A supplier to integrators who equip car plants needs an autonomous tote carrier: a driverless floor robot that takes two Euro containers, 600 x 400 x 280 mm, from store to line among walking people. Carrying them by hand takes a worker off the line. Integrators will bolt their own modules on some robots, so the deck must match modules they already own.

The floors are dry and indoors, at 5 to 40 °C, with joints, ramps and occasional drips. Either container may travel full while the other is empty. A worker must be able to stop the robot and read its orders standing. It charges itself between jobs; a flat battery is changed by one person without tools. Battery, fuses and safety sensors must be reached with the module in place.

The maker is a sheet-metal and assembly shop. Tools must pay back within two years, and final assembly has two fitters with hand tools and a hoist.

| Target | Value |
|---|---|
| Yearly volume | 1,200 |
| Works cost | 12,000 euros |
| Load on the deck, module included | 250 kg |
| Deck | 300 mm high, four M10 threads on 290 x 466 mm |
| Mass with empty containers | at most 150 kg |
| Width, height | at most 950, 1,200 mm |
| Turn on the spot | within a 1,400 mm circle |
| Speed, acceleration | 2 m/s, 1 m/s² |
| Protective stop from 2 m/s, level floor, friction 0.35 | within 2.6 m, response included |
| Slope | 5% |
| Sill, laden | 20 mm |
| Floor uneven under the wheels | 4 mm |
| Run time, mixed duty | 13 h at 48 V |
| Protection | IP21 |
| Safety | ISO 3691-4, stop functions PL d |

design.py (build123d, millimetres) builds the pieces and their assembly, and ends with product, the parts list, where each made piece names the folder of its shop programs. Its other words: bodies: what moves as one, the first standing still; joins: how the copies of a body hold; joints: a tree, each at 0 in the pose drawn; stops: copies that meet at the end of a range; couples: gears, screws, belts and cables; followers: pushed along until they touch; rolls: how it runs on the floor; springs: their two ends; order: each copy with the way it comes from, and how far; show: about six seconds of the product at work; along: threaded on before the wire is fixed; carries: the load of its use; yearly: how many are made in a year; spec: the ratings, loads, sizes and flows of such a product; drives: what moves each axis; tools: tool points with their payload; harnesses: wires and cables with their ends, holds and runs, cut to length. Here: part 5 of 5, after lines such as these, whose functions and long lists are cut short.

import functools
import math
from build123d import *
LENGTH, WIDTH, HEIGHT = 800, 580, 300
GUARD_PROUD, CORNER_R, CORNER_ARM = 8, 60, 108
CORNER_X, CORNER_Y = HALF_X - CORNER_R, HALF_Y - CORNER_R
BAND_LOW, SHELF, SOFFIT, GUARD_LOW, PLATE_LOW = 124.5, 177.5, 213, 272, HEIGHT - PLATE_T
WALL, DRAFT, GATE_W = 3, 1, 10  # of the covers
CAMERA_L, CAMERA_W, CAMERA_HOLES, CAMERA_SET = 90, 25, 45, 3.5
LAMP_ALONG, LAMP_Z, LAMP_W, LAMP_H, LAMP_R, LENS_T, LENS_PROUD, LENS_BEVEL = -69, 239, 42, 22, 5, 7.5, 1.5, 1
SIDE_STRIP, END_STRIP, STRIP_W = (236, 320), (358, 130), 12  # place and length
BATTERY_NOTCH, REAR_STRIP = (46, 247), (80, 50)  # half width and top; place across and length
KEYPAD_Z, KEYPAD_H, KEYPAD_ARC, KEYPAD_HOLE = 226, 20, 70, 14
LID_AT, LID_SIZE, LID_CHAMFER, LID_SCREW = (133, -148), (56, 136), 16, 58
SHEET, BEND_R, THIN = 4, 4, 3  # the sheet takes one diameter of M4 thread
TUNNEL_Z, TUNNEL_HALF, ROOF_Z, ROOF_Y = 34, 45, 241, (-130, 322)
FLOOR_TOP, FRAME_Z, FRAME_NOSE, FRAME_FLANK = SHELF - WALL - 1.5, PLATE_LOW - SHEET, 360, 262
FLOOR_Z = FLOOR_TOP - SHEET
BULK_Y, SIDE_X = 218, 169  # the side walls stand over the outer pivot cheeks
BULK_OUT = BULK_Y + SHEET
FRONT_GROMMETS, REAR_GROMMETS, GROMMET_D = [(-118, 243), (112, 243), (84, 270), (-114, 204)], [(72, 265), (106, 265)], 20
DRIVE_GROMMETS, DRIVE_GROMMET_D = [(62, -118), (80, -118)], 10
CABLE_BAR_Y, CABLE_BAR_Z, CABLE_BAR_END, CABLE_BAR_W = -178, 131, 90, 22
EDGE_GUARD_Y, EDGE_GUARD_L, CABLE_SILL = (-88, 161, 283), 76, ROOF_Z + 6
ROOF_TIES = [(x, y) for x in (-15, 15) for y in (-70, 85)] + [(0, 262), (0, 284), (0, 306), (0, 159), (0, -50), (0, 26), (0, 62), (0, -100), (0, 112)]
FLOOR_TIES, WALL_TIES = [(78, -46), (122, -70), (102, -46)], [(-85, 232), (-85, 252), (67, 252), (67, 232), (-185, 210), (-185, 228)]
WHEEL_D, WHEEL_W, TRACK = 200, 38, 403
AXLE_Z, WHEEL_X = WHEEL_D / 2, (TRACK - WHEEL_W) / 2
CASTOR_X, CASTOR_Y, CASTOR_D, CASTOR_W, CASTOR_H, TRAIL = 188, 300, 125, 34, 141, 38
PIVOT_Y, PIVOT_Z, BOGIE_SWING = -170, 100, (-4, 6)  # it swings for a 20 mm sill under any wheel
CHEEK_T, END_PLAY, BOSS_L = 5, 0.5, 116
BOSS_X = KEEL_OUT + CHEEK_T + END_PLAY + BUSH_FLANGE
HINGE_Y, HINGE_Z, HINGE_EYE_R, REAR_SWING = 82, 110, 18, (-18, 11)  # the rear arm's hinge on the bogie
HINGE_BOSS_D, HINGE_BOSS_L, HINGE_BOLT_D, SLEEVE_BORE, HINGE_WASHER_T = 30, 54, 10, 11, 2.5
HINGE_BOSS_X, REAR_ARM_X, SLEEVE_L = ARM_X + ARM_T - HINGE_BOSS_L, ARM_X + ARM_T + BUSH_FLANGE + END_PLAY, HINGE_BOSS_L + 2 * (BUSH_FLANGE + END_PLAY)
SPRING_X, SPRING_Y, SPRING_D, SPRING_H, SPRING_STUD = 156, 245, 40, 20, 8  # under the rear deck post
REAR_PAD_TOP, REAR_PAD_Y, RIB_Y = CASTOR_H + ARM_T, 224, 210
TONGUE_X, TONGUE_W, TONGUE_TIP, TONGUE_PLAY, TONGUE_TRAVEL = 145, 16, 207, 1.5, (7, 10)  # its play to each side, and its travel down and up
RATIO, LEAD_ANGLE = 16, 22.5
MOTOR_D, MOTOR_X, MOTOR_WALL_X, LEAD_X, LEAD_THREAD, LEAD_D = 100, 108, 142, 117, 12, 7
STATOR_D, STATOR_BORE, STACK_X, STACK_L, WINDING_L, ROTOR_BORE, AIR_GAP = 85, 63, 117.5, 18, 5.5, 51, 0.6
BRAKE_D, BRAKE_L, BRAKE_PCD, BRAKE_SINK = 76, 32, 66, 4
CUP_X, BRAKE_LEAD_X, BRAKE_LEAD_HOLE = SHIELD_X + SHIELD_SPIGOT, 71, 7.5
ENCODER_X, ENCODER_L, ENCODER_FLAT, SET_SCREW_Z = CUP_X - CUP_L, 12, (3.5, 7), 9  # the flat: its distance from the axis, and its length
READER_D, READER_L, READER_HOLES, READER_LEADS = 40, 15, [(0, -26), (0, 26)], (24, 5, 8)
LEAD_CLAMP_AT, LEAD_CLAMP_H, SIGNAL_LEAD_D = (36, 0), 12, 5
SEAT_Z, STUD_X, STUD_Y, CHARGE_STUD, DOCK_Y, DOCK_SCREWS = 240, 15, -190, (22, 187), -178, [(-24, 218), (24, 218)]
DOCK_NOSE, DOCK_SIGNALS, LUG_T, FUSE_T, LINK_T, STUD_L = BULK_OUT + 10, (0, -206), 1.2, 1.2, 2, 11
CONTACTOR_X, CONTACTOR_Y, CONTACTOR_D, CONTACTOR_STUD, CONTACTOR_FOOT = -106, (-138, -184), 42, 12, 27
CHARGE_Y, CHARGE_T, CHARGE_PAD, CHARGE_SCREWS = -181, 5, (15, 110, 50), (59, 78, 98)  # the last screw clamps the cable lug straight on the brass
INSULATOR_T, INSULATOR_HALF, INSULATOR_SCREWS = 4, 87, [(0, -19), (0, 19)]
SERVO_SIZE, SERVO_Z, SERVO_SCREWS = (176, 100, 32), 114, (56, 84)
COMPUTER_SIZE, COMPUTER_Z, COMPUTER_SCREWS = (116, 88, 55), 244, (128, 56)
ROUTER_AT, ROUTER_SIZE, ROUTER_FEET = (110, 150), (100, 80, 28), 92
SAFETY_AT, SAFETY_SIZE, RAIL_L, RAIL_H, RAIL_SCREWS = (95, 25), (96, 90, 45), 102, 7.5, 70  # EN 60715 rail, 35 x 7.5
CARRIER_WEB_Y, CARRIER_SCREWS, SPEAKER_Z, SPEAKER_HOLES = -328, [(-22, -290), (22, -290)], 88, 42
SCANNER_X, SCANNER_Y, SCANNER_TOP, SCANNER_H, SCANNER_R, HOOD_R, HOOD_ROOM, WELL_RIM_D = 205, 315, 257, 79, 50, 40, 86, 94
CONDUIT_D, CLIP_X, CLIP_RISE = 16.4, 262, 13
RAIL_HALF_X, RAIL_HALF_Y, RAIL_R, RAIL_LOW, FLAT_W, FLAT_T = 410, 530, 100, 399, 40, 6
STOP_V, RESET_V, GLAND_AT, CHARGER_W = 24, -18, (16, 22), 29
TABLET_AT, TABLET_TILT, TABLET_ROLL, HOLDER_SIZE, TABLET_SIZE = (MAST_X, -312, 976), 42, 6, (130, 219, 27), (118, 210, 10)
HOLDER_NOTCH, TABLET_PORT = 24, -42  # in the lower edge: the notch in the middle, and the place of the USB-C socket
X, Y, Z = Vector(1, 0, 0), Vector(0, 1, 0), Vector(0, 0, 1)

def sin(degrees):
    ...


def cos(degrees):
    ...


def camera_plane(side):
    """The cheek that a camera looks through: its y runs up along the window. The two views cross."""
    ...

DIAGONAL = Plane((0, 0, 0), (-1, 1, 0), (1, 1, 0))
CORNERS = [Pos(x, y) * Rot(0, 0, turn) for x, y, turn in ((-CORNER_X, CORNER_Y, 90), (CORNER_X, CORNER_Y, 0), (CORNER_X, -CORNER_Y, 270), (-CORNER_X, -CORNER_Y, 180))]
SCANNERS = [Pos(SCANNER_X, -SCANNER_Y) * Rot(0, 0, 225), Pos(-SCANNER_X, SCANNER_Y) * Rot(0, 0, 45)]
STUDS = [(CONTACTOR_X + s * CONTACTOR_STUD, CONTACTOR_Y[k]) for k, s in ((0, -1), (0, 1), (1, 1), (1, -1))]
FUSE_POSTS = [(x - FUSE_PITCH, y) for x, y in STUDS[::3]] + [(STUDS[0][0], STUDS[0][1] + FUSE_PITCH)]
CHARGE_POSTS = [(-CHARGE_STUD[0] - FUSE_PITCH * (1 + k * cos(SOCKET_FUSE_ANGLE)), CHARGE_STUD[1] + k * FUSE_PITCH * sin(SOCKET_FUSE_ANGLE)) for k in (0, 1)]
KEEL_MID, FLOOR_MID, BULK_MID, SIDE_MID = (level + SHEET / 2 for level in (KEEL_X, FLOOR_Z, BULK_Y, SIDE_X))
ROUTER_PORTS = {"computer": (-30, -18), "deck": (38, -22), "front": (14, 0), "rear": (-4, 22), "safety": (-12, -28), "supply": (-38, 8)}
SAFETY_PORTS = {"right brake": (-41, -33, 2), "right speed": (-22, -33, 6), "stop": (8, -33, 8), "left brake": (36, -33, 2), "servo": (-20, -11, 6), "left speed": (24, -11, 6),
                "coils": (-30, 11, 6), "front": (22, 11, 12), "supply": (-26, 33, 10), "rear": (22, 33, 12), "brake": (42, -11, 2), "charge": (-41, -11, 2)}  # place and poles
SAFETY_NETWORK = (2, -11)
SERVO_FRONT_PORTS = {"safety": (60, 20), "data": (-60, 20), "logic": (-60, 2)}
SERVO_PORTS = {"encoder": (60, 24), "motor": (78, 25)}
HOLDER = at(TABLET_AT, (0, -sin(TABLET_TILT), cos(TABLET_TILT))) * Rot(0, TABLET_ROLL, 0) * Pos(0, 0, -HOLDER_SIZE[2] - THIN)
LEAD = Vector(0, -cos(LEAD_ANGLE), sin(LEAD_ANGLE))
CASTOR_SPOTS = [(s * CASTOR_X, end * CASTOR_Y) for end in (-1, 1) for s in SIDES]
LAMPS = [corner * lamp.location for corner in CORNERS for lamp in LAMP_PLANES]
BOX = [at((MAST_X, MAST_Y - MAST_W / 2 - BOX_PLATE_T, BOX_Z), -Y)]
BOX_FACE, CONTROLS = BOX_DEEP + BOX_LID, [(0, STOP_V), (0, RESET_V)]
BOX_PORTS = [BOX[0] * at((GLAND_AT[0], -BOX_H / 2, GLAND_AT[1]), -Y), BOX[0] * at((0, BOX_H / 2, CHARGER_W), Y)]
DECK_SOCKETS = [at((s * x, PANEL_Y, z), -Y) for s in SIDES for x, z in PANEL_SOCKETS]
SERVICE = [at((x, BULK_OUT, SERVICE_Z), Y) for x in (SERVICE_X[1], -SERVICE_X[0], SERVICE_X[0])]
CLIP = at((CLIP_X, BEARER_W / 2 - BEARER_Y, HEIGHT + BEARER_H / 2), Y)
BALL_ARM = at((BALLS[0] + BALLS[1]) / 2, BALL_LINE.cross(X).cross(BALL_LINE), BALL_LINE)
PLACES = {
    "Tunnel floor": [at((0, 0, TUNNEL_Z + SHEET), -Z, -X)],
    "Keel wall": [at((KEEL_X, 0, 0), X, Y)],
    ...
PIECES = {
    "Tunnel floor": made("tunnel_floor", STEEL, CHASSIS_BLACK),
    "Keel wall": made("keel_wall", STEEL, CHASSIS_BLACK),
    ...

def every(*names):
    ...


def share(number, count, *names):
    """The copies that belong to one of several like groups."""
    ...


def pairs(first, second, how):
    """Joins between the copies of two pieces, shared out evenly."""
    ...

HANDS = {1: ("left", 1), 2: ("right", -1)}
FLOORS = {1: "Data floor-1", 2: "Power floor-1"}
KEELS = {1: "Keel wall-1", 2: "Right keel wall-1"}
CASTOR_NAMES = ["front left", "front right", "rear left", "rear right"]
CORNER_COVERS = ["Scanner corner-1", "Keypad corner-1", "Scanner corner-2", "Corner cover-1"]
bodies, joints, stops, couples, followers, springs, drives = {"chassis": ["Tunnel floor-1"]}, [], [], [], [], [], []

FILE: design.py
for n, (hand, s) in HANDS.items():
    bogie, arm, wheel, rotor = (f"{hand} {what}" for what in ("bogie", "rear arm", "wheel", "rotor"))
    bodies[bogie] = share(n, 4, "Castor plate", "Castor bolt") + share(
        n, 2, "Bogie arm", "Front pad", "Pivot boss", "Pivot bush", "Traction weight", "Weight bolt", "Gear case", "Drive bolt", "Motor housing", "Motor gland", "Stator", "Windings",
        "Bearing outer ring", "Preload washer", "End shield", "Shield screw", "Brake body", "Brake screw", "Brake cover", "Brake bush", "Encoder reader", "Reader screw",
        "Lead clamp", "Clamp screw", "Hinge boss", "Hinge bush")
    bodies[arm] = share(n, 2, "Rear arm", "Rear pad", "Rear spring", "Hinge sleeve", "Hinge washer", "Hinge bolt") + share(n + 2, 4, "Castor plate", "Castor bolt")
    bodies[wheel] = share(n, 2, "Gear output", "Wheel hub", "Tyre", "Wheel bolt")
    bodies[rotor] = share(n, 2, "Rotor shaft", "Magnet rotor", "Bearing inner ring", "Key", "Brake disc", "Encoder ring", "Encoder set screw", "Gear input")
    joints += [{"name": bogie, "type": "hinge", "on": "chassis", "moves": bogie, "at": [s * (BOSS_X + BOSS_L / 2), PIVOT_Y, PIVOT_Z], "axis": X,
                "range": BOGIE_SWING, "holds_by": "load"},  # the floor under its side's three wheels sets its angle
               {"name": arm, "type": "hinge", "on": bogie, "moves": arm, "at": [s * (HINGE_BOSS_X + HINGE_BOSS_L / 2), HINGE_Y, HINGE_Z], "axis": X, "range": REAR_SWING},
               {"name": wheel, "type": "hinge", "on": bogie, "moves": wheel, "at": [s * TRACK / 2, 0, AXLE_Z], "axis": X},
               {"name": rotor, "type": "hinge", "on": bogie, "moves": rotor, "at": [s * STACK_X, 0, AXLE_Z], "axis": X}]
    stops += [{"joint": bogie, "at": swing, "between": [f"Bogie arm-{n}", FLOORS[n]]} for swing in BOGIE_SWING]
    followers += [{"joint": arm, "between": [f"Rear spring-{n}", FLOORS[n]], "toward": 1}]  # the body's weight keeps the two together
    springs += [{"copy": f"Rear spring-{n}", "from": [arm, [s * SPRING_X, SPRING_Y, REAR_PAD_TOP]], "to": ["chassis", [s * SPRING_X, SPRING_Y, FLOOR_Z]]}]
    couples += [{"follows": rotor, "drive": wheel, "ratio": RATIO, "between": [f"Gear input-{n}", f"Gear output-{n}"], "unit": True}]
    drives += [{"joint": wheel, "by": [f"Stator-{n}", f"Magnet rotor-{n}"], "rated": 22, "peak": 52, "speed": 1150, "brake": True}]
for n, (name, (x, y)) in enumerate(zip(CASTOR_NAMES, CASTOR_SPOTS), 1):
    swivel, wheel = f"{name} swivel", f"{name} castor"
    bodies[swivel], bodies[wheel] = share(n, 4, "Castor fork"), [f"Castor wheel-{n}"]
    joints += [{"name": swivel, "type": "hinge", "on": f"{HANDS[n][0]} bogie" if y < 0 else f"{HANDS[n - 2][0]} rear arm", "moves": swivel, "at": [x, y, CASTOR_H - 6], "axis": Z},
               {"name": wheel, "type": "hinge", "on": swivel, "moves": wheel, "at": [x, y + TRAIL, CASTOR_D / 2], "axis": X}]
for name, piece, travel in (("stop button", "Stop head", 5), ("reset button", "Reset key", 4)):
    bodies[name] = every(piece)
    joints += [{"name": name, "type": "slide", "on": "chassis", "moves": name, "at": PLACES[piece][0].position, "axis": Y, "range": [0, travel]}]

# The welds are MIG: butt welds at the frame's mitres, the middle bar and between the rail's halves, flare welds along the posts, plug welds at tenons, fillets elsewhere.
welds = [("Toe plate-1", "Tunnel floor-1"), ("Top frame-1", "Front bulkhead-1"), ("Mast-1", "Frame end-1"), ("Mast cap-1", "Mast-1"), ("Guard rail-1", "Guard rail-2"),
         ("Mast gusset-1", "Mast-1"), ("Mast gusset-1", "Frame end-1"), ("Divider-1", "Middle bar-1")]

for n, floor in FLOORS.items():
    keel, side = KEELS[n], f"Side wall-{n}"
    welds += [(keel, other) for other in ("Tunnel floor-1", "Tunnel roof-1", "Front bulkhead-1", "Top frame-1", floor, f"Rear bulkhead-{n}", f"Latch lug-{n}", f"Inner cheek-{n}")]
    welds += [(floor, other) for other in (side, f"Rear bulkhead-{n}", f"Pivot cheek-{n}", "Front bulkhead-1", *share(n, 2, "Deck post"))]
    welds += [(side, other) for other in ("Front bulkhead-1", f"Rear bulkhead-{n}", f"Socket panel-{n}", "Top frame-1")]
    welds += [(post, "Top frame-1") for post in share(n, 2, "Deck post")]
    welds += list(zip(share(n, 2, "Deck post"), (f"Rear bulkhead-{n}", "Front bulkhead-1")))
    welds += [(f"Rear rib-{n}", other) for other in (floor, keel)]
    welds += [(f"Tail weight-{n}", keel), (f"Cable bar-{n}", f"Inner cheek-{n}"), (f"Rear arm-{n}", f"Rear pad-{n}")]
    welds += [(f"Bogie arm-{n}", other) for other in share(n, 2, "Front pad", "Pivot boss", "Hinge boss")]
    welds += [(f"Frame side-{n}", other) for other in every("Frame end", "Bearer", "Middle bar") + share(n, 2, "Side stay", "Corner stay")]
    welds += [(f"Guard rail-{n}", stay) for stay in share(n, 2, "Side stay", "Corner stay")]
joins = [[a, b, "weld"] for a, b in welds]
# The brass inserts are melted in and hold by their knurls
# Every screw in a metal thread, but for the thumb, wing and lid screws and those that touch PC or PC-ABS, is set with medium threadlocker; it isn't listed as a join
for first, second, how in (
        ("Tyre", "Wheel hub", "press"), ("Pivot bush", "Pivot boss", "press"), ("Bearing inner ring", "Rotor shaft", "press"), ("Converter", "Power board", "solder"),
        ("Stator", "Motor housing", "glue"), ("Magnet rotor", "Rotor shaft", "glue"), ("Proximity sensor", "Lamp board", "solder"), ("Keypad", "Keypad corner", "glue"),
        ("Side light", "Side panel", "glue"), ("End light", "End panel", "glue"), ("Bezel insert", "Tablet tray", "press"),
        ("Tray insert", "Tablet tray", "press"), ("Safety controller", "DIN rail", "snap"), ("Ball jaw", "Ball base", "clamp"), ("Threaded jaw", "Ball base", "clamp"),
        ("Glide tape", "Tunnel floor", "glue"), ("Stop contacts", "Stop body", "snap"), ("Reset contacts", "Reset body", "snap"), ("Tote", "Middle bar", "rests"),
        ("Brake bush", "Brake cover", "press"), ("End bracket", "DIN rail", "snap"), ("Rear light", "Rear panel", "glue"), ("Battery pad", "Battery lever", "glue"),
        ("Tablet pad", "Tablet tray", "glue"), ("Camera rim", "Front cover", "glue"), ("Thermal pad", "Converter", "glue"), ("Lid gasket", "Top frame", "glue"),
        ("Hinge bush", "Hinge boss", "press")):
    joins += pairs(first, second, how)
joins += [[tote, side, "rests"] for tote in every("Tote") for side in every("Frame side")]
joins += [[guard, keel, "glue"] for n, keel in KEELS.items() for guard in share(n, 2, "Edge guard")]
joins += [[rim, cover, "glue"] for rim, cover in zip(every("Well rim"), every("Front cover", "Rear cover"))]
joins += [["Mast plug-1", "Deck socket-1", "press"]]  # pushed in, then held by its M12 coupling nut
for n, cover in enumerate(CORNER_COVERS, 1):
    joins += [[lens, cover, "glue"] for lens in share(n, 4, "Lamp lens")]


# Order of assembly

def put(copies, way=None, travel=60):
    step = {"put": [copies] if isinstance(copies, str) else copies}
    return [step if way is None else {**step, "from": way, "travel": travel}]


def axially(copies, travel=30, way=1):
    """Steps that bring copies in along their own axes."""
    ways = {}
    for copy in copies:
        name, _, number = copy.rpartition("-")
        ways.setdefault(tuple(round(c, 6) + 0 for c in Plane(PLACES[name][int(number) - 1]).z_dir * way), []).append(copy)
    return [step for axis, some in ways.items() for step in put(some, axis, travel)]


def group(name, steps, way=None, travel=60):
    return [{"group": name, "steps": steps}] + put("@" + name, way, travel)


def chassis_steps():
    steps = put("Tunnel floor-1") + put(KEELS[1], X) + put("Tunnel roof-1", -X) + put(KEELS[2], -X) + put("Front bulkhead-1", -Y, 130) + put("Toe plate-1", -Y)
    for n, (_, s) in HANDS.items():
        steps += put(f"Latch lug-{n}", X * s) + put(f"Tail weight-{n}", X * s) + put(FLOORS[n], X * s, 160) + put([f"Inner cheek-{n}", f"Pivot cheek-{n}"], -Z, 20)
        steps += put(f"Cable bar-{n}", X * s, 20) + put(f"Rear rib-{n}", -Z) + put(f"Rear bulkhead-{n}", Z, 130) + put(share(n, 2, "Deck post"), Z, 130)
        steps += put(f"Side wall-{n}", Z, 130) + put(f"Socket panel-{n}", Z)
    return steps + put("Top frame-1", Z)


def castor_steps(n):
    return put(share(n, 4, "Castor plate", "Castor fork", "Castor wheel"), -Z, 120) + axially(share(n, 4, "Castor bolt"))


def motor_steps(n, inward):
    own = lambda *names: share(n, 2, *names)
    rear, front = ([f"Bearing {ring} ring-{k}" for ring in ("inner", "outer")] for k in (2 * n - 1, 2 * n))
    rotor = put(own("Rotor shaft")) + put(own("Magnet rotor"), inward, 100) + put(rear, inward, 70) + put(front, -inward) + put(own("Key"), LEAD, 30)
    steps = put(own("Motor housing")) + put(own("Stator", "Windings"), inward) + axially(own("Motor gland")) + group(f"rotor {n}", rotor, inward, 80)
    for name in ("Preload washer", "End shield"):
        steps += put(own(name), inward, 80)
    steps += put(own("Brake body", "Brake disc"), inward, 70) + put(own("Brake screw"), inward, 70)
    steps += group(f"brake cover {n}", put(own("Brake cover")) + axially(own("Brake bush")), inward, 70)
    for name in ("Shield screw", "Encoder ring", "Encoder set screw", "Encoder reader", "Reader screw", "Lead clamp", "Clamp screw"):
        steps += axially(own(name), 70)
    return steps


def bogie_steps(n, out):
    own = lambda *names: share(n, 2, *names)
    steps = put(own("Bogie arm")) + put(own("Pivot boss", "Hinge boss"), -out) + put(f"Front pad-{n}", -Y) + axially(own("Pivot bush", "Hinge bush"))
    rear = put(own("Rear arm")) + put(own("Rear pad"), Y) + axially(own("Rear spring")) + castor_steps(n + 2)
    steps += axially(own("Hinge sleeve"), 70) + group(f"rear arm {n}", rear, out) + axially(own("Hinge washer")) + axially(own("Hinge bolt"), 80)
    steps += put(own("Gear case", "Gear output", "Gear input"), out) + group(f"motor {n}", motor_steps(n, -out), -out, 130) + axially(own("Drive bolt"), 60)
    for weight in own("Traction weight"):
        steps += put(weight, Y, 120)
    steps += axially(own("Weight bolt"), 110) + castor_steps(n)
    steps = [{"group": f"bogie {n}", "steps": steps}, {"put": [f"@bogie {n}"], "path": [[0, RIB_Y + CHEEK_T + TONGUE_PLAY - TONGUE_TIP, 0], [0, 0, -160]]}]  # up, then the tongue goes into the rib
    steps += put(own("Pivot pin"), out, 150) + put(own("Pin keeper"), Y, 30) + axially(own("Keeper screw"))
    return steps + group(f"wheel {n}", put(own("Wheel hub")) + put(own("Tyre"), out), out, 100) + axially(own("Wheel bolt"))


def electric_steps():
    lug_nuts, link_nuts = every("Pad nut")[2::3], every("Stud nut")[1:3]
    pads = put("Pad insulator-1") + put(every("Charging pad"), -Z) + axially(every("Pad screw")) + axially([nut for nut in every("Pad nut") if nut not in lug_nuts])
    steps = group("charging pads", pads, -Z, 20) + axially(every("Insulator screw"), 15) + axially(every("Grommet", "Drive grommet"), 12)
    for n, (_, s) in HANDS.items():
        steps += [{"put": [guard], "path": [[20 * s, 0, 0], *[[0, -y, 0]] * (y < 0), [0, 0, 80]]} for guard, y in zip(share(n, 2, "Edge guard"), EDGE_GUARD_Y)]
    steps += [{"put": ["Battery dock-1"], "path": [[0, 40, 0], [0, 0, 130]]}] + axially(every("Dock screw")) + put(every("Glide tape"), Y, 560)
    steps += [{"put": every("Charging socket", "Brake switch", "Battery switch"), "path": [[0, 20, 0], [0, 0, 30], [0, 160, 0]]}]  # from the rear, over the floor's tabs
    steps += axially(every("Panel nut")[4:7], 15)
    contactors = put("Contactor link-1") + put(every("Contactor"), -Z, 20) + axially(link_nuts)
    steps += [{"group": "contactors", "steps": contactors}, {"put": ["@contactors"], "path": [[0, 0, 4], [0, 170, 0], [0, 0, 130]]}]
    steps += put(every("Router", "DIN rail"), Z, 130) + axially(every("Bay screw", "Rail screw")) + axially(every("Fuse post", "Charge post"), 130)
    steps += axially(every("Standoff")) + group("power board", put("Power board-1") + put("Converter-1", -Z) + put("Thermal pad-1", -Z), Z, 130)
    steps += axially(every("Converter screw", "Board screw"))
    steps += axially(every("Main fuse", "Charge fuse"), 70) + axially(every("Board fuse", "Branch fuse"), 70)
    steps += put("Servo controller-1", -Y, 170) + axially(every("Servo screw"), 60)
    steps += axially([nut for nut in every("Stud nut") if nut not in link_nuts], 60) + axially(lug_nuts, 15)  # once the cable lugs lie on the studs
    for socket, place in zip(("Deck socket-1", "Network socket-1", "Power socket-1", "Signal socket-1"), DECK_SOCKETS):
        steps += [{"put": [socket], "path": [[0, -45, 0], [math.copysign(LID_AT[0], place.position.X) - place.position.X, 0, 0], [0, 0, 40]]}]
    steps += axially(every("Panel nut")[:4], 15) + put("Safety controller-1", Z, 120) + put("End bracket-1", Z, 120)
    steps += put("Computer-1", -Y, 170) + axially(every("Computer screw"), 60)
    nose = put("Camera carrier-1") + axially(every("Camera")) + axially(every("Camera screw")) + put("Speaker-1", Y) + axially(every("Speaker screw"))
    steps += [{"group": "cameras", "steps": nose}, {"put": ["@cameras"], "path": [[0, 0, 20], [0, -120, 0]]}] + axially(every("Carrier screw"))
    for n, scanner in enumerate(SCANNERS, 1):
        unit_steps = put(share(n, 2, "Scanner", "Scanner hood")) + put(f"Scanner hanger-{n}", Z) + axially(share(n, 2, "Scanner screw"))
        steps += group(f"scanner {n}", unit_steps, Plane(scanner).y_dir, 160)
    return steps + axially(every("Hanger washer")) + axially(every("Hanger screw"))


def cover_steps():
    """Corners and scanners are screwed on from below, so that in service they draw off diagonally with the top plate and the carrier on."""
    steps = []
    for n, (cover, corner) in enumerate(zip(CORNER_COVERS, CORNERS), 1):
        diagonal = Plane(corner * DIAGONAL.location).z_dir
        own = put(cover) + axially(share(n, 4, "Lamp lens")) + (put("Keypad-1", diagonal) if cover == "Keypad corner-1" else [])
        for k in (2 * n - 1, 2 * n):
            own += group(f"lamp {k}", put(f"Lamp board-{k}") + axially([f"Proximity sensor-{k}"]), -Plane(LAMPS[k - 1]).z_dir, 60)
        own += axially(share(n, 4, "Lamp screw")) + put(f"Corner guard-{n}", Z)
        steps += group(f"corner {n}", own, diagonal, 160)
    return steps + axially(every("Guard screw"), 90) + put(every("Lid gasket"), Z) + put("Top plate-1", Z)


def carrier_steps():
    frame = put("Frame end-1") + put("Frame side-1", X) + put("Frame side-2", -X) + put("Frame end-2", Y) + put("Middle bar-1", Z, 90) + put(every("Bearer"), -Z)
    frame += put("Divider-1", Z, 90) + put("Mast-1", -Y) + put("Mast cap-1", Z) + axially(["Mast gusset-1"]) + put(every("Side stay", "Corner stay"), Z)
    frame += put("Guard rail-1", X, 430) + put("Guard rail-2", -X, 430)
    steps = group("carrier", frame + axially(["Conduit clip-1"]) + axially(["Clip screw-1"]), Z) + axially(every("Deck bolt"), 50)
    steps += put("Box plate-1", -Y) + axially(every("Box plate washer")) + axially(every("Box plate bolt"))
    box = put("Stop box-1") + axially(every("Conduit gland", "USB charger")) + axially(every("Panel nut")[7:], 15)
    steps += group("stop box", box, -Y) + axially(every("Box foot screw"), 60)
    steps += [{"put": ["Mast plug-1"], "path": [[0, -30, 0], [0, 0, 40]]}]  # it comes wired on the mast's harness, and through the loose lid
    steps += put(every("Connector lid", "Cable lid"), Z, 20) + axially(every("Lid screw")) + axially(every("Lid grommet"), 12)
    lid = put("Stop box lid-1") + put(every("Stop body", "Stop head"), -Y) + put(every("Reset body", "Reset key"), -Y) + axially(every("Button nut"))
    steps += group("stop box lid", lid + put(every("Stop contacts", "Reset contacts"), Y), -Y) + axially(every("Box lid screw"), 40)
    holder = put("Tablet tray-1") + axially(every("Bezel insert", "Tray insert", "Tablet pad")) + axially(every("Tablet", "Tablet screen")) + axially(["Tablet bezel-1"])
    holder += axially(every("Bezel screw")) + axially(["Ball base-2"]) + axially(share(2, 2, "Ball screw"), 12)
    steps += axially(["Ball base-1"]) + axially(share(1, 2, "Ball screw"), 12) + axially(["Threaded jaw-1"])
    steps += [{"group": "tablet", "steps": holder}, {"put": ["@tablet"], "path": [Plane(BALL_ARM).z_dir * 5.5, Vector(0, -sin(TABLET_TILT), cos(TABLET_TILT)) * 100]}]
    steps += axially(["Ball jaw-1"]) + axially(["Wing screw-1"], 40)
    return steps + put("Tote-1", Z, 120) + [{"put": ["Tote-2"], "path": [[0, 0, 120], [-700, 0, 0]]}]


def service_steps():
    """What is opened in service goes on last: each comes off the finished robot by its own screws, the rear cover and the battery without a tool."""
    steps = put("Terminal cover-1", -X, 250) + axially(every("Tray screw"), 100)
    steps += group("end panel", put("End panel-1") + put("End light-1", Z, 20), -Y, 110) + group("rear panel", put("Rear panel-1") + put(every("Rear light"), Z, 20), Y, 110)
    for n, (_, s) in HANDS.items():
        steps += group(f"side panel {n}", put(f"Side panel-{n}") + put(f"Side light-{n}", Z, 20), X * s, 130)
    steps += axially(every("Ear screw", "Panel screw"), 100)
    steps += put("Battery-1", Y, 620) + group("battery bar", put("Battery lever-1") + put("Battery pad-1", -Y), Y) + axially(every("Lever knob"))
    steps += group("nose", put("Front cover-1") + put(every("Camera rim"), -Y) + put("Well rim-1", Z, 10), -Y, 200)
    steps += group("tail", put("Rear cover-1") + put("Well rim-2", Z, 10), Y, 200) + put("Side hatch-1", X, 130) + put("Side hatch-2", -X, 130)
    return steps + axially(every("Cover screw", "Cover knob", "Hatch screw"), 100)


order = group("chassis", chassis_steps()) + axially(every("Bogie buffer"), 20, -1)
order += [{"put": [nut], "path": [[0, 0, 15], *way]} for n, (_, s) in HANDS.items()
          for nut, way in zip(share(n, 2, "Buffer nut"), ([[0, -130, 0]], [[-25 * s, 0, 0], [0, 0, 130]]))]
order += bogie_steps(1, X) + bogie_steps(2, -X) + electric_steps() + cover_steps() + carrier_steps() + service_steps()


#
# Rails    48 V, 45 A at most, 50 A fuse: battery > dock > fuse > two contactors in series > servo controller (22 A for 2 x 15 A in the phases), 16 mm2
#          48 V, 13 A, 20 A fuse on the first contactor's stud > power board, 6 mm2; fused there at 5 A for the converter, and at 10 A for the deck's
#          plain feed, which goes off with the controls
#          48 V, 10 A, 16 A fuse on the second contactor's stud > power board, 6 mm2; fused there at 10 A and switched, as the deck's safety-switched feed
#          48 V, 35 A, 40 A fuse: charging pads > the battery's switched charge port, 10 mm2; the charging socket (12 A) joins them through 16 A, 2.5 mm2
#          48 V, 2.7 A from pads or socket, behind that 16 A fuse > power board, 2.5 mm2; 5 A fuse and a diode > converter
#          24 V, 4.9 of 8.3 A: converter under the power board, started by the power key or a charger > 3 A fuse: computer, router and 5 V; 2 A: servo logic;
#          0.5 A: deck signals; 3 A: keypad and safety controller, whose current-limited outputs feed brakes, scanners, contactor coils and tablet charger.
#          Its loss of 12 W goes into the chassis floor at about 2.2 K/W: 66 C on its base plate in air of 40 C, against 100 C
#          5 V, 1.6 of 2 A: converter on the power board > both ends of the chain of eight lamp boards, with their proximity sensors and five light strips
# Battery  it tells the computer its charge and temperature over CAN. Its charge port closes when the computer asks for it and the safety controller closes
#          the charge loop, which that does at standstill with the charger's plug bridging the socket's pilot pins, or on the station. Pulling the plug or
#          moving opens the loop, and pads and socket are dead. With the battery flat or the robot shut down, the charger's voltage starts and feeds the
#          controls and the brake release, and wakes the BMS. The red switch opens the enable loop, which cuts both ports
# Drives   each motor (with its thermistor) and each encoder's absolute output go to the servo controller, which the computer commands over CAN;
#          each encoder's second output and each brake go straight to the safety controller. All are held on the drive and again on the chassis
# Safety   on the stop button (two channels), stop key, a scanner or overspeed, the safety controller has the drives ramp down at 1 m/s2 (2 m from 2 m/s).
#          At standstill, or at once if the ramp isn't kept, it cuts torque, both contactors and both poles of each brake; the brakes alone also stop the
#          laden robot in 2 m. As wheels may skid, it takes standstill for true only 3 s after they drop. With the release switch it opens the brakes for pushing
# Fields   from both wheels' speeds the safety controller picks one of 16 field sets in each scanner, over four complementary pairs: six speeds ahead, two astern,
#          two curves and a turn on the spot each way, docking and standstill. The longest is 2.85 m. Speed is capped at 1 m/s astern, and at 1.5 m/s
#          ahead on ramps, there by the computer alone as yet, which isn't PL d; up to these caps the fields cover a stop at 0.51 m/s2, which the brakes alone give down a slope of 5%
# Data     cameras (USB) and speaker go to the computer; computer, safety controller, scanners and deck go to the router (Ethernet), by which the computer
#          reads pilot, keys, reset and release switch; the keypad goes to the power board

FREE_LENGTHS = {
    "Servo plus": [140], "Charge plus": [91, 105], "Servo minus": [220], "Charge minus": [130, 105], "Battery plus": [125], "Board supply": [145, 200, 225, 43],
    "Charging socket": [38, 48, 185, 160, 105, 95, 64, 185], "Battery signals": [50, 120, 220, 165, 170], "Servo logic": [170, 375], "Deck power": [125],
    "Deck signals": [80, 145], "Computer supply": [130, 165, 155], "Router supply": [115, 105], "Safety supply": [130, 90], "Motor left": [18, 155, 32],
    "Encoder left": [12, 160, 34], "Speed left": [12, 120, 235], "Brake left": [140, 180], "Motor right": [18, 155, 32], "Encoder right": [12, 160, 34],
    "Speed right": [12, 120, 200, 125], "Brake right": [140, 200, 100], "Contactor coils": [90, 220, 65, 140], "Mirror contacts": [70],
    "Servo safety": [470], "Stop socket": [90], "Brake switch": [80, 210], "Scanner front": [80, 105, 185], "Scanner front network": [80, 105, 160, 140],
    "Scanner rear": [160, 320], "Scanner rear network": [160, 245], "Computer network": [140, 160, 115], "Safety network": [160],
    "Deck network": [145, 90], "Servo data": [115], "Speaker": [115], "Camera left": [150], "Camera right": [150], "Lamp feed": [195],
    "Lamp link 1": [145], "Light strip 1": [85], "Lamp link 2": [135], "Light strip 2": [75], "Lamp link 3": [150], "Light strip 3": [85],
    "Lamp link 4": [135], "Light strip 4": [80], "Rear light link": [95, 95], "Lamp ring 1": [145, 145], "Lamp ring 2": [120, 145, 145, 115],
    "Lamp ring 3": [145, 145], "Lamp end feed": [120, 125, 125, 165], "Keypad": [320, 220], "Mast": [130, 88, 590, 32, 42, 85, 105], "Tablet": [200],
}
SAFETY_TOP = Vector(*SAFETY_AT, FLOOR_TOP + RAIL_H + SAFETY_SIZE[2] + 2)
harnesses = []


def end(copy, by, point, out, **more):
    return {"on": copy, "by": by, "at": Vector(point), "out": Vector(out).normalized(), **more}


def header(reference, board="Power board-1", **more):
    return {"board": board, "ref": reference, **more}


def tie(copy, point, along):
    return {"tie": copy, "at": Vector(point), "along": Vector(along)}


def taped(copy, point, along):
    return {"by": "tape", "on": copy, "at": Vector(point), "along": Vector(along)}


def safety_port(name):
    u, v, poles = SAFETY_PORTS[name]
    return end("Safety controller-1", f"pluggable 3.81 {poles}", SAFETY_TOP + Vector(u, v), Z, row=X, keyed="coding pins", fitted_in_place=True)


def router_port(name, by="RJ45"):
    return end("Router-1", by, Vector(ROUTER_AT) + Vector(*ROUTER_PORTS[name], FLOOR_TOP + ROUTER_SIZE[2] + 2), Z, row=X)


def servo_port(name, by):
    u, v = SERVO_FRONT_PORTS[name]
    return end("Servo controller-1", by, (u, -BULK_OUT - SERVO_SIZE[2] - 2, SERVO_Z + v), -Y, row=X)


def barrel_end(copy, place):
    """The flying leads of a panel socket or switch."""
    return end(copy, "lead", (place * Pos(0, 0, -12)).position, -Plane(place).z_dir, pitch=1.6)


def through(x, y, z, way):
    """Points before and behind a grommet."""
    return [(x, y - 12 * way, z), (x, y + 12 * way, z)]


def harness(name, ends, holds, runs, after, **conductors):
    """Each stretch between two ends or holds takes its free length from the table."""
    lengths, laid = iter(FREE_LENGTHS.get(name, ())), []
    for way, cover in runs:
        via = [item for stop in way[:-1] for item in ([stop, next(lengths, 0)] if isinstance(stop, str) else [Vector(stop)])] + way[-1:]
        laid.append({"via": via, "cover": cover, "dressed": "conduit" in cover} if cover else via)
    harnesses.append({"name": name, "after": after, "ends": ends, "holds": holds, "runs": laid, **conductors})


def lead(name, a, b, way, nets="", size="AWG22", amps=0.1, cable=None, cover=None, after="Carrier screw-2"):
    """A lead from a to b by way of points and ties. nets: "net colour" for each pin, from pin 1 on; cable: its kind and diameter."""
    holds = {f"t{k}": stop for k, stop in enumerate(way) if isinstance(stop, dict)}
    cores = [(str(pin), *net.split()) for pin, net in enumerate(nets.split(", "), 1) if net]
    load = lambda colour: amps if colour in ("red", "black", "brown", "blue") else 0.1
    if cable:
        conductors = {"cables": [{"kind": cable[0], "d": cable[1], "from": "a", "to": "b",
                                  **({"cores": [[net, pin, pin, colour, load(colour)] for pin, net, colour in cores]} if cores else {"amps": amps})}]}
    else:
        conductors = {"wires": [[net, f"a.{pin}", f"b.{pin}", f"{size} {colour}", load(colour)] for pin, net, colour in cores]}
    harness(name, {"a": a, "b": b}, holds, [(["a", *(f"t{k}" if f"t{k}" in holds else stop for k, stop in enumerate(way)), "b"], cover)], after, **conductors)


ETHERNET, ROOF_TOP, WALL_Y = ("Cat6 slim patch cable", 4), ROOF_Z + SHEET, BULK_Y + SHEET / 2
SERVO_TOP, COMPUTER_LOW = SERVO_Z + SERVO_SIZE[1] / 2, COMPUTER_Z - COMPUTER_SIZE[1] / 2
ENCODER_CABLE, SCANNER_CABLE = ("6x0.14 screened robot cable", SIGNAL_LEAD_D), ("12x0.14 cable", 5.8)
SCANNER_NETS = ("+24V brown, GND blue, OSSD1 white, OSSD2 grey, FIELD_A1 green, FIELD_A2 yellow, FIELD_B1 pink, FIELD_B2 red, "
                "FIELD_C1 black, FIELD_C2 violet, FIELD_D1 grey-pink, FIELD_D2 red-blue")


def roof_tie(k, d):
    x, y = ROOF_TIES[k]
    return tie("Tunnel roof-1", (x, y, ROOF_TOP + d / 2 + 0.2), X if 4 <= k < 11 else Y)


def floor_tie(side, k, d):
    x, y = FLOOR_TIES[k]
    return tie(FLOORS[1 if side > 0 else 2], (side * x, y, FLOOR_TOP + d / 2 + 0.2), Y)


def wall_tie(k, d, inside=False, n=1):
    x = SIDE_X - d / 2 - 0.2 if inside else SIDE_X + SHEET + d / 2 + 0.2
    return tie(f"Side wall-{n}", (HANDS[n][1] * x, *WALL_TIES[k]), Y)


def wire_power():
    bare = "Servo screw-4"  # the lugs go on before their nuts
    upright = lambda copy, spot, stack, out: end(copy, "ring M6", (*spot, SEAT_Z + stack), out, row=Z)
    forward = lambda copy, spot, stack, out: end(copy, "ring M6", (spot[0], -DOCK_NOSE - stack, spot[1]), out, row=-Y)
    studs = {-1: upright("Contactor-2", STUDS[3], FUSE_T, -Y), 1: upright("Battery dock-1", (STUD_X, STUD_Y), 0, X)}
    ports = {-1: forward("Charge post-1", CHARGE_POSTS[0], 2 * FUSE_T, (-0.8, 0, -0.6)), 1: forward("Battery dock-1", CHARGE_STUD, 0, X)}
    for n, s, pole, net in ((2, -1, "plus", "+48V red"), (1, 1, "minus", "GND black")):
        x, z = FRONT_GROMMETS[s > 0]
        lead(f"Servo {pole}", studs[s], end("Servo controller-1", "ferrule", (s * 76, -247, SERVO_TOP), Z),
             [(75, -186, z)] * (s > 0) + through(x, -WALL_Y, z, -1) + [(s * 100, -256, 218)], net.replace("+48V", "DRIVE"), "16 mm2 silicone", 30, after=bare)
        lead(f"Charge {pole}", ports[s], end(f"Pad screw-{3 * n}", "ring M5", (s * CHARGE_SCREWS[-1], CHARGE_Y, TUNNEL_Z - INSULATOR_T), -Y, row=Z),
             [(s * 88, -234, 173 + 3 * s), taped("Servo controller-1", (s * (SERVO_SIZE[0] / 2 + 3.5), -232, SERVO_Z), Z), (s * 97, -222, 55)],
             net.replace("+48V", "PAD"), "10 mm2 silicone", 35, after=bare)
    lead("Battery plus", upright("Battery dock-1", (-STUD_X, STUD_Y), 0, (-0.9, 0.4, 0)), upright("Fuse post-3", FUSE_POSTS[2], FUSE_T, X),
         [(-48, -170, 244), (-66, -132, 244)], "BATTERY red", "16 mm2 silicone", 45, cover="sleeve", after=bare)
    harness("Board supply", {"plus": upright("Fuse post-1", FUSE_POSTS[0], 0, Y), "drive": upright("Fuse post-2", FUSE_POSTS[1], FUSE_T, (-0.5, 0.9, 0)),
                             "minus": upright("Battery dock-1", (STUD_X, STUD_Y), LUG_T, Y), "board": header("J1", out=-Y)}, {"t": floor_tie(-1, 0, 11.5)},
            [(["plus", (-140, -100, 228), (-96, -80, 200), "t"], None), (["drive", (-162, -140, 226), (-150, -96, 210), (-96, -72, 190), "t"], None),
             (["minus", (4, -145, 250), (-20, -108, 252), (-41, -84, 252), (-62, -80, 215), "t"], None), (["t", "board"], None)], bare,
            wires=[["DRIVE", "drive.1", "board.1", "6 mm2 silicone orange", 10], ["+48V", "plus.1", "board.2", "6 mm2 silicone red", 13], ["GND", "minus.1", "board.3", "6 mm2 silicone black", 23]])
    harness("Charging socket", {"socket": {**barrel_end("Charging socket-1", SERVICE[1]), "pitch": 4, "row": X}, "board": header("J4"),
                                "plus": forward("Charge post-2", CHARGE_POSTS[1], 0, -X), "minus": forward("Battery dock-1", CHARGE_STUD, LUG_T, (-0.7, 0, -0.7))},
            {"rear": {"at": Vector(-72, 180, 212), "along": Vector(-0.4, -0.7, 0.6).normalized()}, "t1": wall_tie(3, 9, n=2), "t2": wall_tie(0, 9, n=2), "t3": wall_tie(5, 9, n=2),
             "front": {"at": Vector(-142, -250, 224), "along": X}},
            [(["socket", "rear"], None), (["rear", (-77, 160, 230), "board"], None), (["rear", (-110, 158, 234), (-171, 120, 234), "t1", "t2", "t3", (-175, -236, 230), "front"], "braid"),
             (["front", "plus"], None), (["front", (-108, -250, 190), (-70, -248, 171), (-15, -238, 171), "minus"], None)], bare,
            wires=[["CHARGE", "socket.1", "plus.1", "2.5 mm2 silicone red", 12], ["GND", "socket.3", "minus.1", "2.5 mm2 silicone black", 12],
                   ["PILOT", "socket.2", "board.1", "AWG22 white", 0.1], ["PLUGGED", "socket.4", "board.2", "AWG22 grey", 0.1],
                   ["CHARGE", "plus.1", "board.3", "2.5 mm2 silicone orange", 2.7]])
    harness("Battery signals", {"dock": end("Battery dock-1", "Micro-Fit 2x4", (*DOCK_SIGNALS, SEAT_Z + 2), Z, row=X), "computer": end("Computer-1", "JST PH 3", (-1, -BULK_OUT, 277), Y, row=X),
                                "switch": barrel_end("Battery switch-1", SERVICE[2]), "safety": safety_port("charge")}, {"t1": roof_tie(11, 3.2), "t2": roof_tie(12, 3.2)},
            [(["dock", (0, -196, 266), "computer"], "twisted"), (["dock", (0, -180, 262), (0, -135, 260), "t1", "t2", (20, 140, 258), (41, 176, 256), (54, 186, 222), "switch"], "twisted"),
             (["t1", (6, -50, 262), (22, 0, 266), (42, 12, 266), "safety"], "twisted")], "Carrier screw-2",
            wires=[[net, f"dock.{pin}", target, f"AWG24 {colour}", 0.1] for pin, (net, target, colour) in enumerate((
                ("CANH", "computer.1", "yellow"), ("CANL", "computer.2", "green"), ("CAN_GND", "computer.3", "black"), ("LOOP", "switch.1", "red"), ("ENABLE", "switch.2", "white"),
                ("CHARGE_LOOP", "safety.1", "orange"), ("CHARGE_ENABLE", "safety.2", "violet")), 1)])
    lead("Servo logic", header("J2"), servo_port("logic", "Micro-Fit 2x1"),
         [(-90, 62, 222), (-100, 0, 218), floor_tie(-1, 2, 3.2), (-108, -82, 180), (-134, -108, 204), (-134, -192, 204),
          *through(FRONT_GROMMETS[3][0], -WALL_Y, FRONT_GROMMETS[3][1], -1), (-104, -268, 195), (-74, -286, 140)],
         "+24V_SERVO red, GND black", amps=0.2, cover="twisted")
    lead("Deck power", header("J3", amps=13), {**barrel_end("Power socket-1", DECK_SOCKETS[2]), "pitch": 3}, [(-138, -5, 255)],  # high-current contacts in the plug
         "GND black, TOP red, GND blue, SAFE brown", "AWG16 silicone", 10, cover="braid")
    lead("Deck signals", header("J8"), {**barrel_end("Signal socket-1", DECK_SOCKETS[3]), "pitch": 1.4}, [(-158, 96, 235), wall_tie(2, 6, inside=True, n=2), (-152, -20, 274)],
         "IN1 white, IN2 brown, IN3 green, IN4 yellow, OUT1 grey, OUT2 pink, OUT3 blue, OUT4 violet, +24V_DECK red, GND black", "AWG24", 0.5, cover="braid")
    lead("Computer supply", header("J6"), end("Computer-1", "Micro-Fit 2x2", (-15, -BULK_OUT, 268), Y, row=X),
         [(-62, 126, 240), (-41, 124, 256), roof_tie(1, 4.6), roof_tie(0, 4.6), (-15, -130, 266)], "+24V red, GND black, TX white, RX green", amps=1.3, cover="braid")
    lead("Router supply", header("J7"), router_port("supply", "Micro-Fit 2x1"), [(-60, 152, 240), (-41, 158, 253), roof_tie(7, 3.2), (41, 160, 253), (68, 158, 238)], "+24V red, GND black", amps=0.3, cover="twisted")
    lead("Safety supply", header("J5"), safety_port("supply"), [(-60, 90, 240), (-41, 70, 256), roof_tie(10, 7), (40, 60, 262)],
         "+24V_SAFETY red, GND black, FILL1 orange, FILL2 yellow, FILL_OPEN green, BUS_UP violet, DECK_ON pink, RESUME white, HALT grey, PLUGGED white", amps=2.4, cover="braid")


def wire_drives():
    for n, (hand, s) in HANDS.items():
        port = lambda name, by, **more: end("Servo controller-1", by, (s * SERVO_PORTS[name][0], 2 - BULK_OUT, SERVO_Z + SERVO_PORTS[name][1]), Y, row=Z, keyed="reaches its own side only", **more)
        root = lambda copy, x, radius, up=0, **more: end(f"{copy}-{n}", "lead", Vector(s * x, 0, AXLE_Z) + LEAD * radius + LEAD.cross(X) * up, LEAD, **more)
        absolute, counts = (root("Encoder reader", ENCODER_X - READER_LEADS[2], READER_LEADS[0], up * READER_LEADS[1]) for up in (-1, 1))
        held = lambda copy, root, radius: {"by": f"{copy}-{n}", "at": root["at"] + LEAD * (radius - (root["at"] - Z * AXLE_Z).dot(LEAD)), "along": LEAD}
        bar_tie = lambda name, d: tie(f"Cable bar-{n}", (s * SERVO_PORTS[name][0], CABLE_BAR_Y, CABLE_BAR_Z + SHEET + d / 2 + 0.2), Y)
        phases = root("Stator", LEAD_X, STATOR_D / 2 + 0.5, pitch=1.2, row=X)
        harness(f"Motor {hand}", {"a": phases, "b": port("motor", "pluggable 7.62 5", fitted_in_place=True, amps=41)},  # a power terminal plug for 6 mm2, with screw flanges
                {"gland": held("Motor gland", phases, MOTOR_D / 2 + 11), "bar": bar_tie("motor", LEAD_D)},
                [(["a", "gland", (s * 100, -122, 142), "bar", "b"], "braid")], "Carrier screw-2",
                wires=[[net, f"a.{pin}", f"b.{pin}", wire, amps] for pin, (net, wire, amps) in enumerate((
                    ("U", "1.5 mm2 silicone brown", 15), ("V", "1.5 mm2 silicone black", 15), ("W", "1.5 mm2 silicone blue", 15),
                    ("HEAT", "AWG24 silicone white", 0.1), ("HEAT_GND", "AWG24 silicone grey", 0.1)), 1)])
        lead(f"Encoder {hand}", absolute, port("encoder", "Micro-Fit 2x3"),
             [held("Lead clamp", absolute, LEAD_CLAMP_AT[0]), (s * 72, -105, 122), bar_tie("encoder", SIGNAL_LEAD_D)], "+5V brown, GND white, MA green, /MA yellow, SLO grey, /SLO pink", cable=ENCODER_CABLE)
        way = [(84, -104, 222), (124, -55, 250), (128, -12, 276)] if s > 0 else [(-76, -104, 218), (-70, -64, 252), roof_tie(8, 5), (36, -46, 262), (52, -34, 276)]
        grommet = lambda k: {"by": f"Drive grommet-{2 * n - 1 + k}", "at": Vector(s * DRIVE_GROMMETS[k][0], DRIVE_GROMMETS[k][1], FLOOR_MID), "along": Z}
        lead(f"Speed {hand}", counts, safety_port(f"{hand} speed"), [held("Lead clamp", counts, LEAD_CLAMP_AT[0]), (s * 58, -86, 134), grommet(0), *way],
             "+24V brown, GND white, A green, /A yellow, B grey, /B pink", cable=ENCODER_CABLE)
        lead(f"Brake {hand}", root("Brake body", BRAKE_LEAD_X, BRAKE_D / 2 - 6), safety_port(f"{hand} brake"), [(s * 82, -94, 132), grommet(1), *way[:-1]],
             "BRAKE+ brown, BRAKE- blue", amps=0.5, cable=("2x0.5 robot cable", 5))


def wire_safety():
    outward = Vector(-1, 1).normalized()
    coil = lambda k: end(f"Contactor-{k + 1}", "lead", Vector(CONTACTOR_X, CONTACTOR_Y[k], FLOOR_TOP + 18) + outward * (CONTACTOR_D / 2), outward, row=Z)
    harness("Contactor coils", {"plug": safety_port("coils"), "k1": coil(0), "k2": coil(1)}, {"roof": roof_tie(9, 5.4), "t": floor_tie(-1, 1, 5.4)},
            [(["plug", (50, 32, 264), "roof", (-60, 18, 256), (-115, -16, 222), "t"], "braid"), (["t", (-132, -104, 186), "k1"], None),
             (["t", (-136, -100, 182), (-161, -132, 184), (-148, -156, 190), "k2"], None)], "Carrier screw-2",
            wires=[[net, a, b, f"AWG22 {colour}", 0.15] for net, a, b, colour in (
                ("K1", "plug.1", "k1.1", "red"), ("K2", "plug.2", "k2.1", "orange"), ("GND", "plug.3", "k1.2", "black"), ("GND", "plug.4", "k2.2", "black"),
                ("TEST", "plug.5", "k1.3", "white"), ("OPEN", "plug.6", "k2.3", "grey"))])
    lead("Mirror contacts", *(end(f"Contactor-{k + 1}", "lead", (CONTACTOR_X + CONTACTOR_D / 2, CONTACTOR_Y[k], FLOOR_TOP + 30), X) for k in (0, 1)),
         [(-66, sum(CONTACTOR_Y) / 2, FLOOR_TOP + 28)], "MIRROR white")
    lead("Servo safety", safety_port("servo"), servo_port("safety", "Micro-Fit 2x4"),
         [(84, -30, 280), *through(FRONT_GROMMETS[2][0], -WALL_Y, FRONT_GROMMETS[2][1], -1), (80, -275, 235), (66, -296, 160)],
         "STO1 white, STO2 brown, GND green, RAMP yellow, TORQUE_ON grey, TORQUE_OFF pink", cable=("6x0.14 cable", 5))
    lead("Stop socket", safety_port("stop"), barrel_end("Deck socket-1", DECK_SOCKETS[0]), [(110, -25, 270)], MAST_NETS, amps=0.5, cover="braid")
    lead("Brake switch", safety_port("brake"), barrel_end("Brake switch-1", SERVICE[0]), [(152, 26, 252), wall_tie(3, 3.2, inside=True), (163, 170, 218), (130, 196, 214), (100, 195, 206)],
         "+24V red, RELEASE white", cover="twisted")
    d = SCANNER_CABLE[1]
    for n, (name, s) in enumerate((("front", -1), ("rear", 1)), 1):
        plug = [end(f"Scanner-{n}", "lead", (SCANNERS[n - 1] * Pos(22 * s, -61, SCANNER_TOP - drop)).position, Plane(SCANNERS[n - 1]).x_dir * s) for drop in (25, 9)]
        ways = ([[(183, -240, 228), wall_tie(4, d), wall_tie(0, d), (173, -25, 250), (146, 18, 276)],
                 [(183, -240, 245), wall_tie(5, 4), wall_tie(1, 4), wall_tie(2, 4), (167, 135, 252), (140, 152, 252)]] if s < 0 else
                [[(-110, 296, 240), (-41, 286, 252), roof_tie(5, d), (45, 278, 256), *through(*rear_grommet(0), -1), (88, 160, 280), (114, 90, 278)],
                 [(-110, 310, 250), (-41, 307, 251), roof_tie(6, 4), (45, 304, 254), (98, 275, 264), *through(*rear_grommet(1), -1)]])
        lead(f"Scanner {name}", plug[0], safety_port(name), ways[0], SCANNER_NETS, amps=0.2, cable=SCANNER_CABLE, after="Hanger screw-8")
        lead(f"Scanner {name} network", plug[1], router_port(name), ways[1], cable=ETHERNET, after="Hanger screw-8")


def rear_grommet(k, side=1):
    return side * REAR_GROMMETS[k][0], WALL_Y, REAR_GROMMETS[k][1]

def wire_data():
    lead("Computer network", end("Computer-1", "RJ45", (15, -BULK_OUT, 268), Y, row=X), router_port("computer"), [roof_tie(2, 4), roof_tie(3, 4), (41, 126, 256), (70, 132, 250)], cable=ETHERNET)
    lead("Safety network", end("Safety controller-1", "RJ45", SAFETY_TOP + Vector(SAFETY_NETWORK), Z, row=X), router_port("safety"), [(96, 60, 280)], cable=ETHERNET)
    lead("Deck network", barrel_end("Network socket-1", DECK_SOCKETS[1]), router_port("deck"), [(160, -10, 272), wall_tie(2, 4, inside=True), (160, 112, 254)], cable=ETHERNET)
    lead("Servo data", end("Computer-1", "Micro-Fit 2x2", (-COMPUTER_SIZE[0] / 2, -266, 225), -X, row=Z),
         servo_port("data", "Micro-Fit 2x2"), [(-80, -268, 205), (-66, -276, 150)],
         "CANH yellow, CANL green, GND black", cover="twisted")
    lead("Speaker", end("Speaker-1", "solder", (0, CARRIER_WEB_Y + SHEET + 22, SPEAKER_Z + 12), Y, row=X, pitch=8), end("Computer-1", "JST PH 2", (0, -268, COMPUTER_LOW), -Z, row=X),
         [(0, -276, 125)], "SOUND red, RETURN black", "AWG24", 0.9, cover="twisted")
    for n, (hand, s) in HANDS.items():
        cheek = camera_plane(s)
        lead(f"Camera {hand}", end(f"Camera-{n}", "USB-C", cheek.from_local_coords((0, 37, -CAMERA_SET - CAMERA_W)), -cheek.z_dir, row=cheek.x_dir),
             end("Computer-1", "USB-A", (s * 24, -268, COMPUTER_LOW), -Z, row=X), [(s * 96, -296, 124), (s * 62, -288, 116), (s * 30, -274, 140)], amps=0.7, cable=("USB cable", 3.5))


def wire_lamps():
    closed, ring = "Guard screw-12", "+5V red, GND black, ONWARD>DOWN white, UP green"
    lamp = lambda k, reference: header(reference, f"Lamp board-{k}", keyed="each lead reaches its own socket only")
    strip_nets = "+5V red, GND black, STRIP white"
    rear_strip = lambda n, x: end(f"Rear light-{n}", "JST PH 3", (HANDS[n][1] * x, END_STRIP[0], SOFFIT + WALL + 5), Z, row=Y, keyed="marked in and out")
    lead("Lamp feed", header("J9"), lamp(1, "J1"), [(-160, 150, 225), (-205, 160, 240), (-255, 200, 245)], ring.replace("ONWARD>", ""), "AWG24", 1.6, cover="twisted", after=closed)
    for n, corner in enumerate(CORNERS, 1):
        spot = lambda *point: (corner * Pos(*point)).position
        lead(f"Lamp link {n}", lamp(2 * n - 1, "J2"), lamp(2 * n, "J1"), [spot(-15, 36, LAMP_Z + 3), spot(36, -15, LAMP_Z + 5)], ring, "AWG24", 1.3, cover="twisted",
             after=f"Lamp screw-{4 * n}")
        light, (reach, length), centre = (f"Side light-{2 - n // 2}", SIDE_STRIP, (CORNER_Y, CORNER_X)) if n % 2 else ("End light-1", END_STRIP, (CORNER_X, CORNER_Y))
        strip = end(light, "JST PH 3", spot(length / 2 + 3 - centre[0], reach - centre[1], SOFFIT + WALL + 2.5), Plane(corner).x_dir, row=Plane(corner).y_dir)
        lead(f"Light strip {n}", lamp(2 * n - 1, "J3"), rear_strip(1, REAR_STRIP[0]) if n == 2 else strip,
             [spot(-130, 26, 229) if n % 2 else spot(-112, 20, 240)], strip_nets, "AWG24", 0.3, after=closed)
    lead("Rear light link", rear_strip(1, BATTERY_NOTCH[0] + 16), rear_strip(2, BATTERY_NOTCH[0] + 16),
         [(54, 358, 257), taped("Rear panel-1", (0, END_STRIP[0], BATTERY_NOTCH[1] + WALL + 1.7), X), (-54, 358, 257)], strip_nets, "AWG24", after="Rear light-2")
    overhead = lambda y: [taped("Top frame-1", (0, y, FRAME_Z - 1.9), X)]  # clear of the battery and of the panels
    flank = [taped("Top frame-1", (FRAME_FLANK - 19, y, FRAME_Z - 1.9), Y) for y in (140, 0, -140)]
    for n, way in enumerate((overhead(FRAME_NOSE - 10), flank, overhead(10 - FRAME_NOSE)), 1):
        lead(f"Lamp ring {n}", lamp(2 * n, "J2"), lamp(2 * n + 1, "J1"), way, ring, "AWG24", 1.2, cover="twisted", after=closed)
    other_flank = [taped("Top frame-1", (19 - FRAME_FLANK, y, FRAME_Z - 1.5), Y) for y in (-140, -20, 100)]
    lead("Lamp end feed", lamp(8, "J2"), header("J11"), [*other_flank, (-205, 140, 262), (-162, 140, 232)], "+5V red, GND black", "AWG24", 0.6, cover="twisted", after=closed)
    diagonal = Plane(CORNERS[1] * DIAGONAL.location)
    lead("Keypad", end("Keypad-1", "lead", diagonal.from_local_coords((0, KEYPAD_Z, CORNER_R)), -diagonal.z_dir, row=diagonal.x_dir), header("J10"),
         [(195, 300, 226), (110, 262, 240), (41, 260, 251), roof_tie(4, 5), (-45, 258, 256), *through(*rear_grommet(0, -1), -1), (-98, 170, 245)],
         "GND black, POWER red, RESUME white, HALT grey, MODE green, +24V_SAFETY orange", "AWG24", cover="braid", after=closed)


def wire_mast():
    inside = lambda u, v, w: (BOX[0] * Pos(u, v, w)).position
    terminals = lambda copy, v: end(copy, "ferrule", inside(0, v, BOX_FACE - 38), Y, row=X, pitch=7)
    targets = "stop.1", "stop.2", "stop.3", "stop.4", "reset.1", "reset.2", "charger.1", "charger.2"
    harness("Mast", {"plug": end("Deck socket-1", "M12 8", (DECK_SOCKETS[0] * Pos(0, 0, 53)).position, -Y, drawn="Mast plug-1"), "stop": terminals("Stop contacts-1", STOP_V),
                     "reset": terminals("Reset contacts-1", RESET_V), "charger": end("USB charger-1", "JST PA 2", (BOX_PORTS[1] * Pos(0, 0, -8)).position, -Z, row=X)},
            {"lid": {"at": Vector(176, -201, 312), "along": Vector(1, -0.15, 0).normalized()}, "t": {"by": "Conduit clip-1", "at": (CLIP * Pos(0, 0, CLIP_RISE)).position, "along": X},
             "gland": {"by": "Conduit gland-1", "at": (BOX_PORTS[0] * Pos(0, 0, 8)).position, "along": Z}, "fork": {"at": inside(22, -36, 14), "along": Z}},
            [(["plug", (128, -168, 283), (130, -172, 298), (134, -176, 314), "lid"], "sleeve"),
             (["lid", "t", (332, -206, 314), (322, -295, 362), (322, -360, 400), (340, -410, 432), (298, -440, 532), (288, -462, 612), "gland"], "conduit 12"),
             (["gland", "fork"], None), (["fork", inside(12, RESET_V - 2, 9), "reset"], None), (["fork", inside(20, STOP_V - 12, 9), "stop"], None),
             (["fork", inside(28, 25, 14), inside(12, 39, 22), "charger"], None)], "Mast plug-1",
            wires=[[net.split()[0], f"plug.{pin}", target, "AWG22 " + net.split()[1], 0.5] for pin, (net, target) in enumerate(zip(MAST_NETS.split(", "), targets), 1)])
    lead("Tablet", end("USB charger-1", "USB-A", (BOX_PORTS[1] * Pos(0, 0, 15)).position, Z, row=Y),
         end("Tablet-1", "USB-C", (HOLDER * Pos(TABLET_PORT, -TABLET_SIZE[1] / 2, HOLDER_SIZE[2] - TABLET_SIZE[2] / 2)).position, -Plane(HOLDER).y_dir, row=X),
         [(238, -490, 890), (218, -484, 866), (196, -466, 846), (182, -440, 852), (198, -420, 872)], amps=2, cable=("white USB cable", 3.2), after="Wing screw-1")


MAST_NETS = "TEST1 white, STOP1 brown, TEST2 green, STOP2 yellow, TEST3 grey, RESET pink, GND blue, +24V red"
for wire in (wire_power, wire_drives, wire_safety, wire_data, wire_lamps, wire_mast):
    wire()


SWIVELS = [f"{name} swivel" for name in CASTOR_NAMES]

product = {
    "name": "Autonomous tote carrier robot",
    "yearly": 1200,
    "pieces": PIECES, "bodies": bodies, "joins": joins, "joints": joints, "stops": stops, "couples": couples, "followers": followers, "springs": springs,
    "drives": drives, "order": order, "harnesses": harnesses,
    "rolls": {"along": -Y, "wheels": [[f"{hand} wheel", f"Tyre-{n}"] for n, (hand, _) in HANDS.items()]
              + [[f"{name} castor", f"Castor wheel-{n}"] for n, name in enumerate(CASTOR_NAMES, 1)]},
    "tools": [{"on": "Top plate-1", "at": [0, 0, HEIGHT], "payload_kg": 250}],
    "carries": [{"on": every("Bearer"), "newtons": 2450}],
    "spec": {"grams": 133000,  # 89 kg of base; 12 of battery, 27 of carrier and 5 of totes are estimated
             "size": [2 * RAIL_HALF_X, None, None], "volts": 48, "ip": 21, "run_hours": 13},
    "show": [{"light": True, "seconds": 0.3},
             {"move": {"roll": 700}, "seconds": 2.2},
             {"move": {"stop button": 5}, "seconds": 0.3},
             {"move": {"stop button": 0, "reset button": 4}, "seconds": 0.3},
             {"move": {"reset button": 0, "roll": 620, **dict.fromkeys(SWIVELS, 180)}, "seconds": 0.9},
             {"move": {"roll": 0}, "seconds": 2}],
}
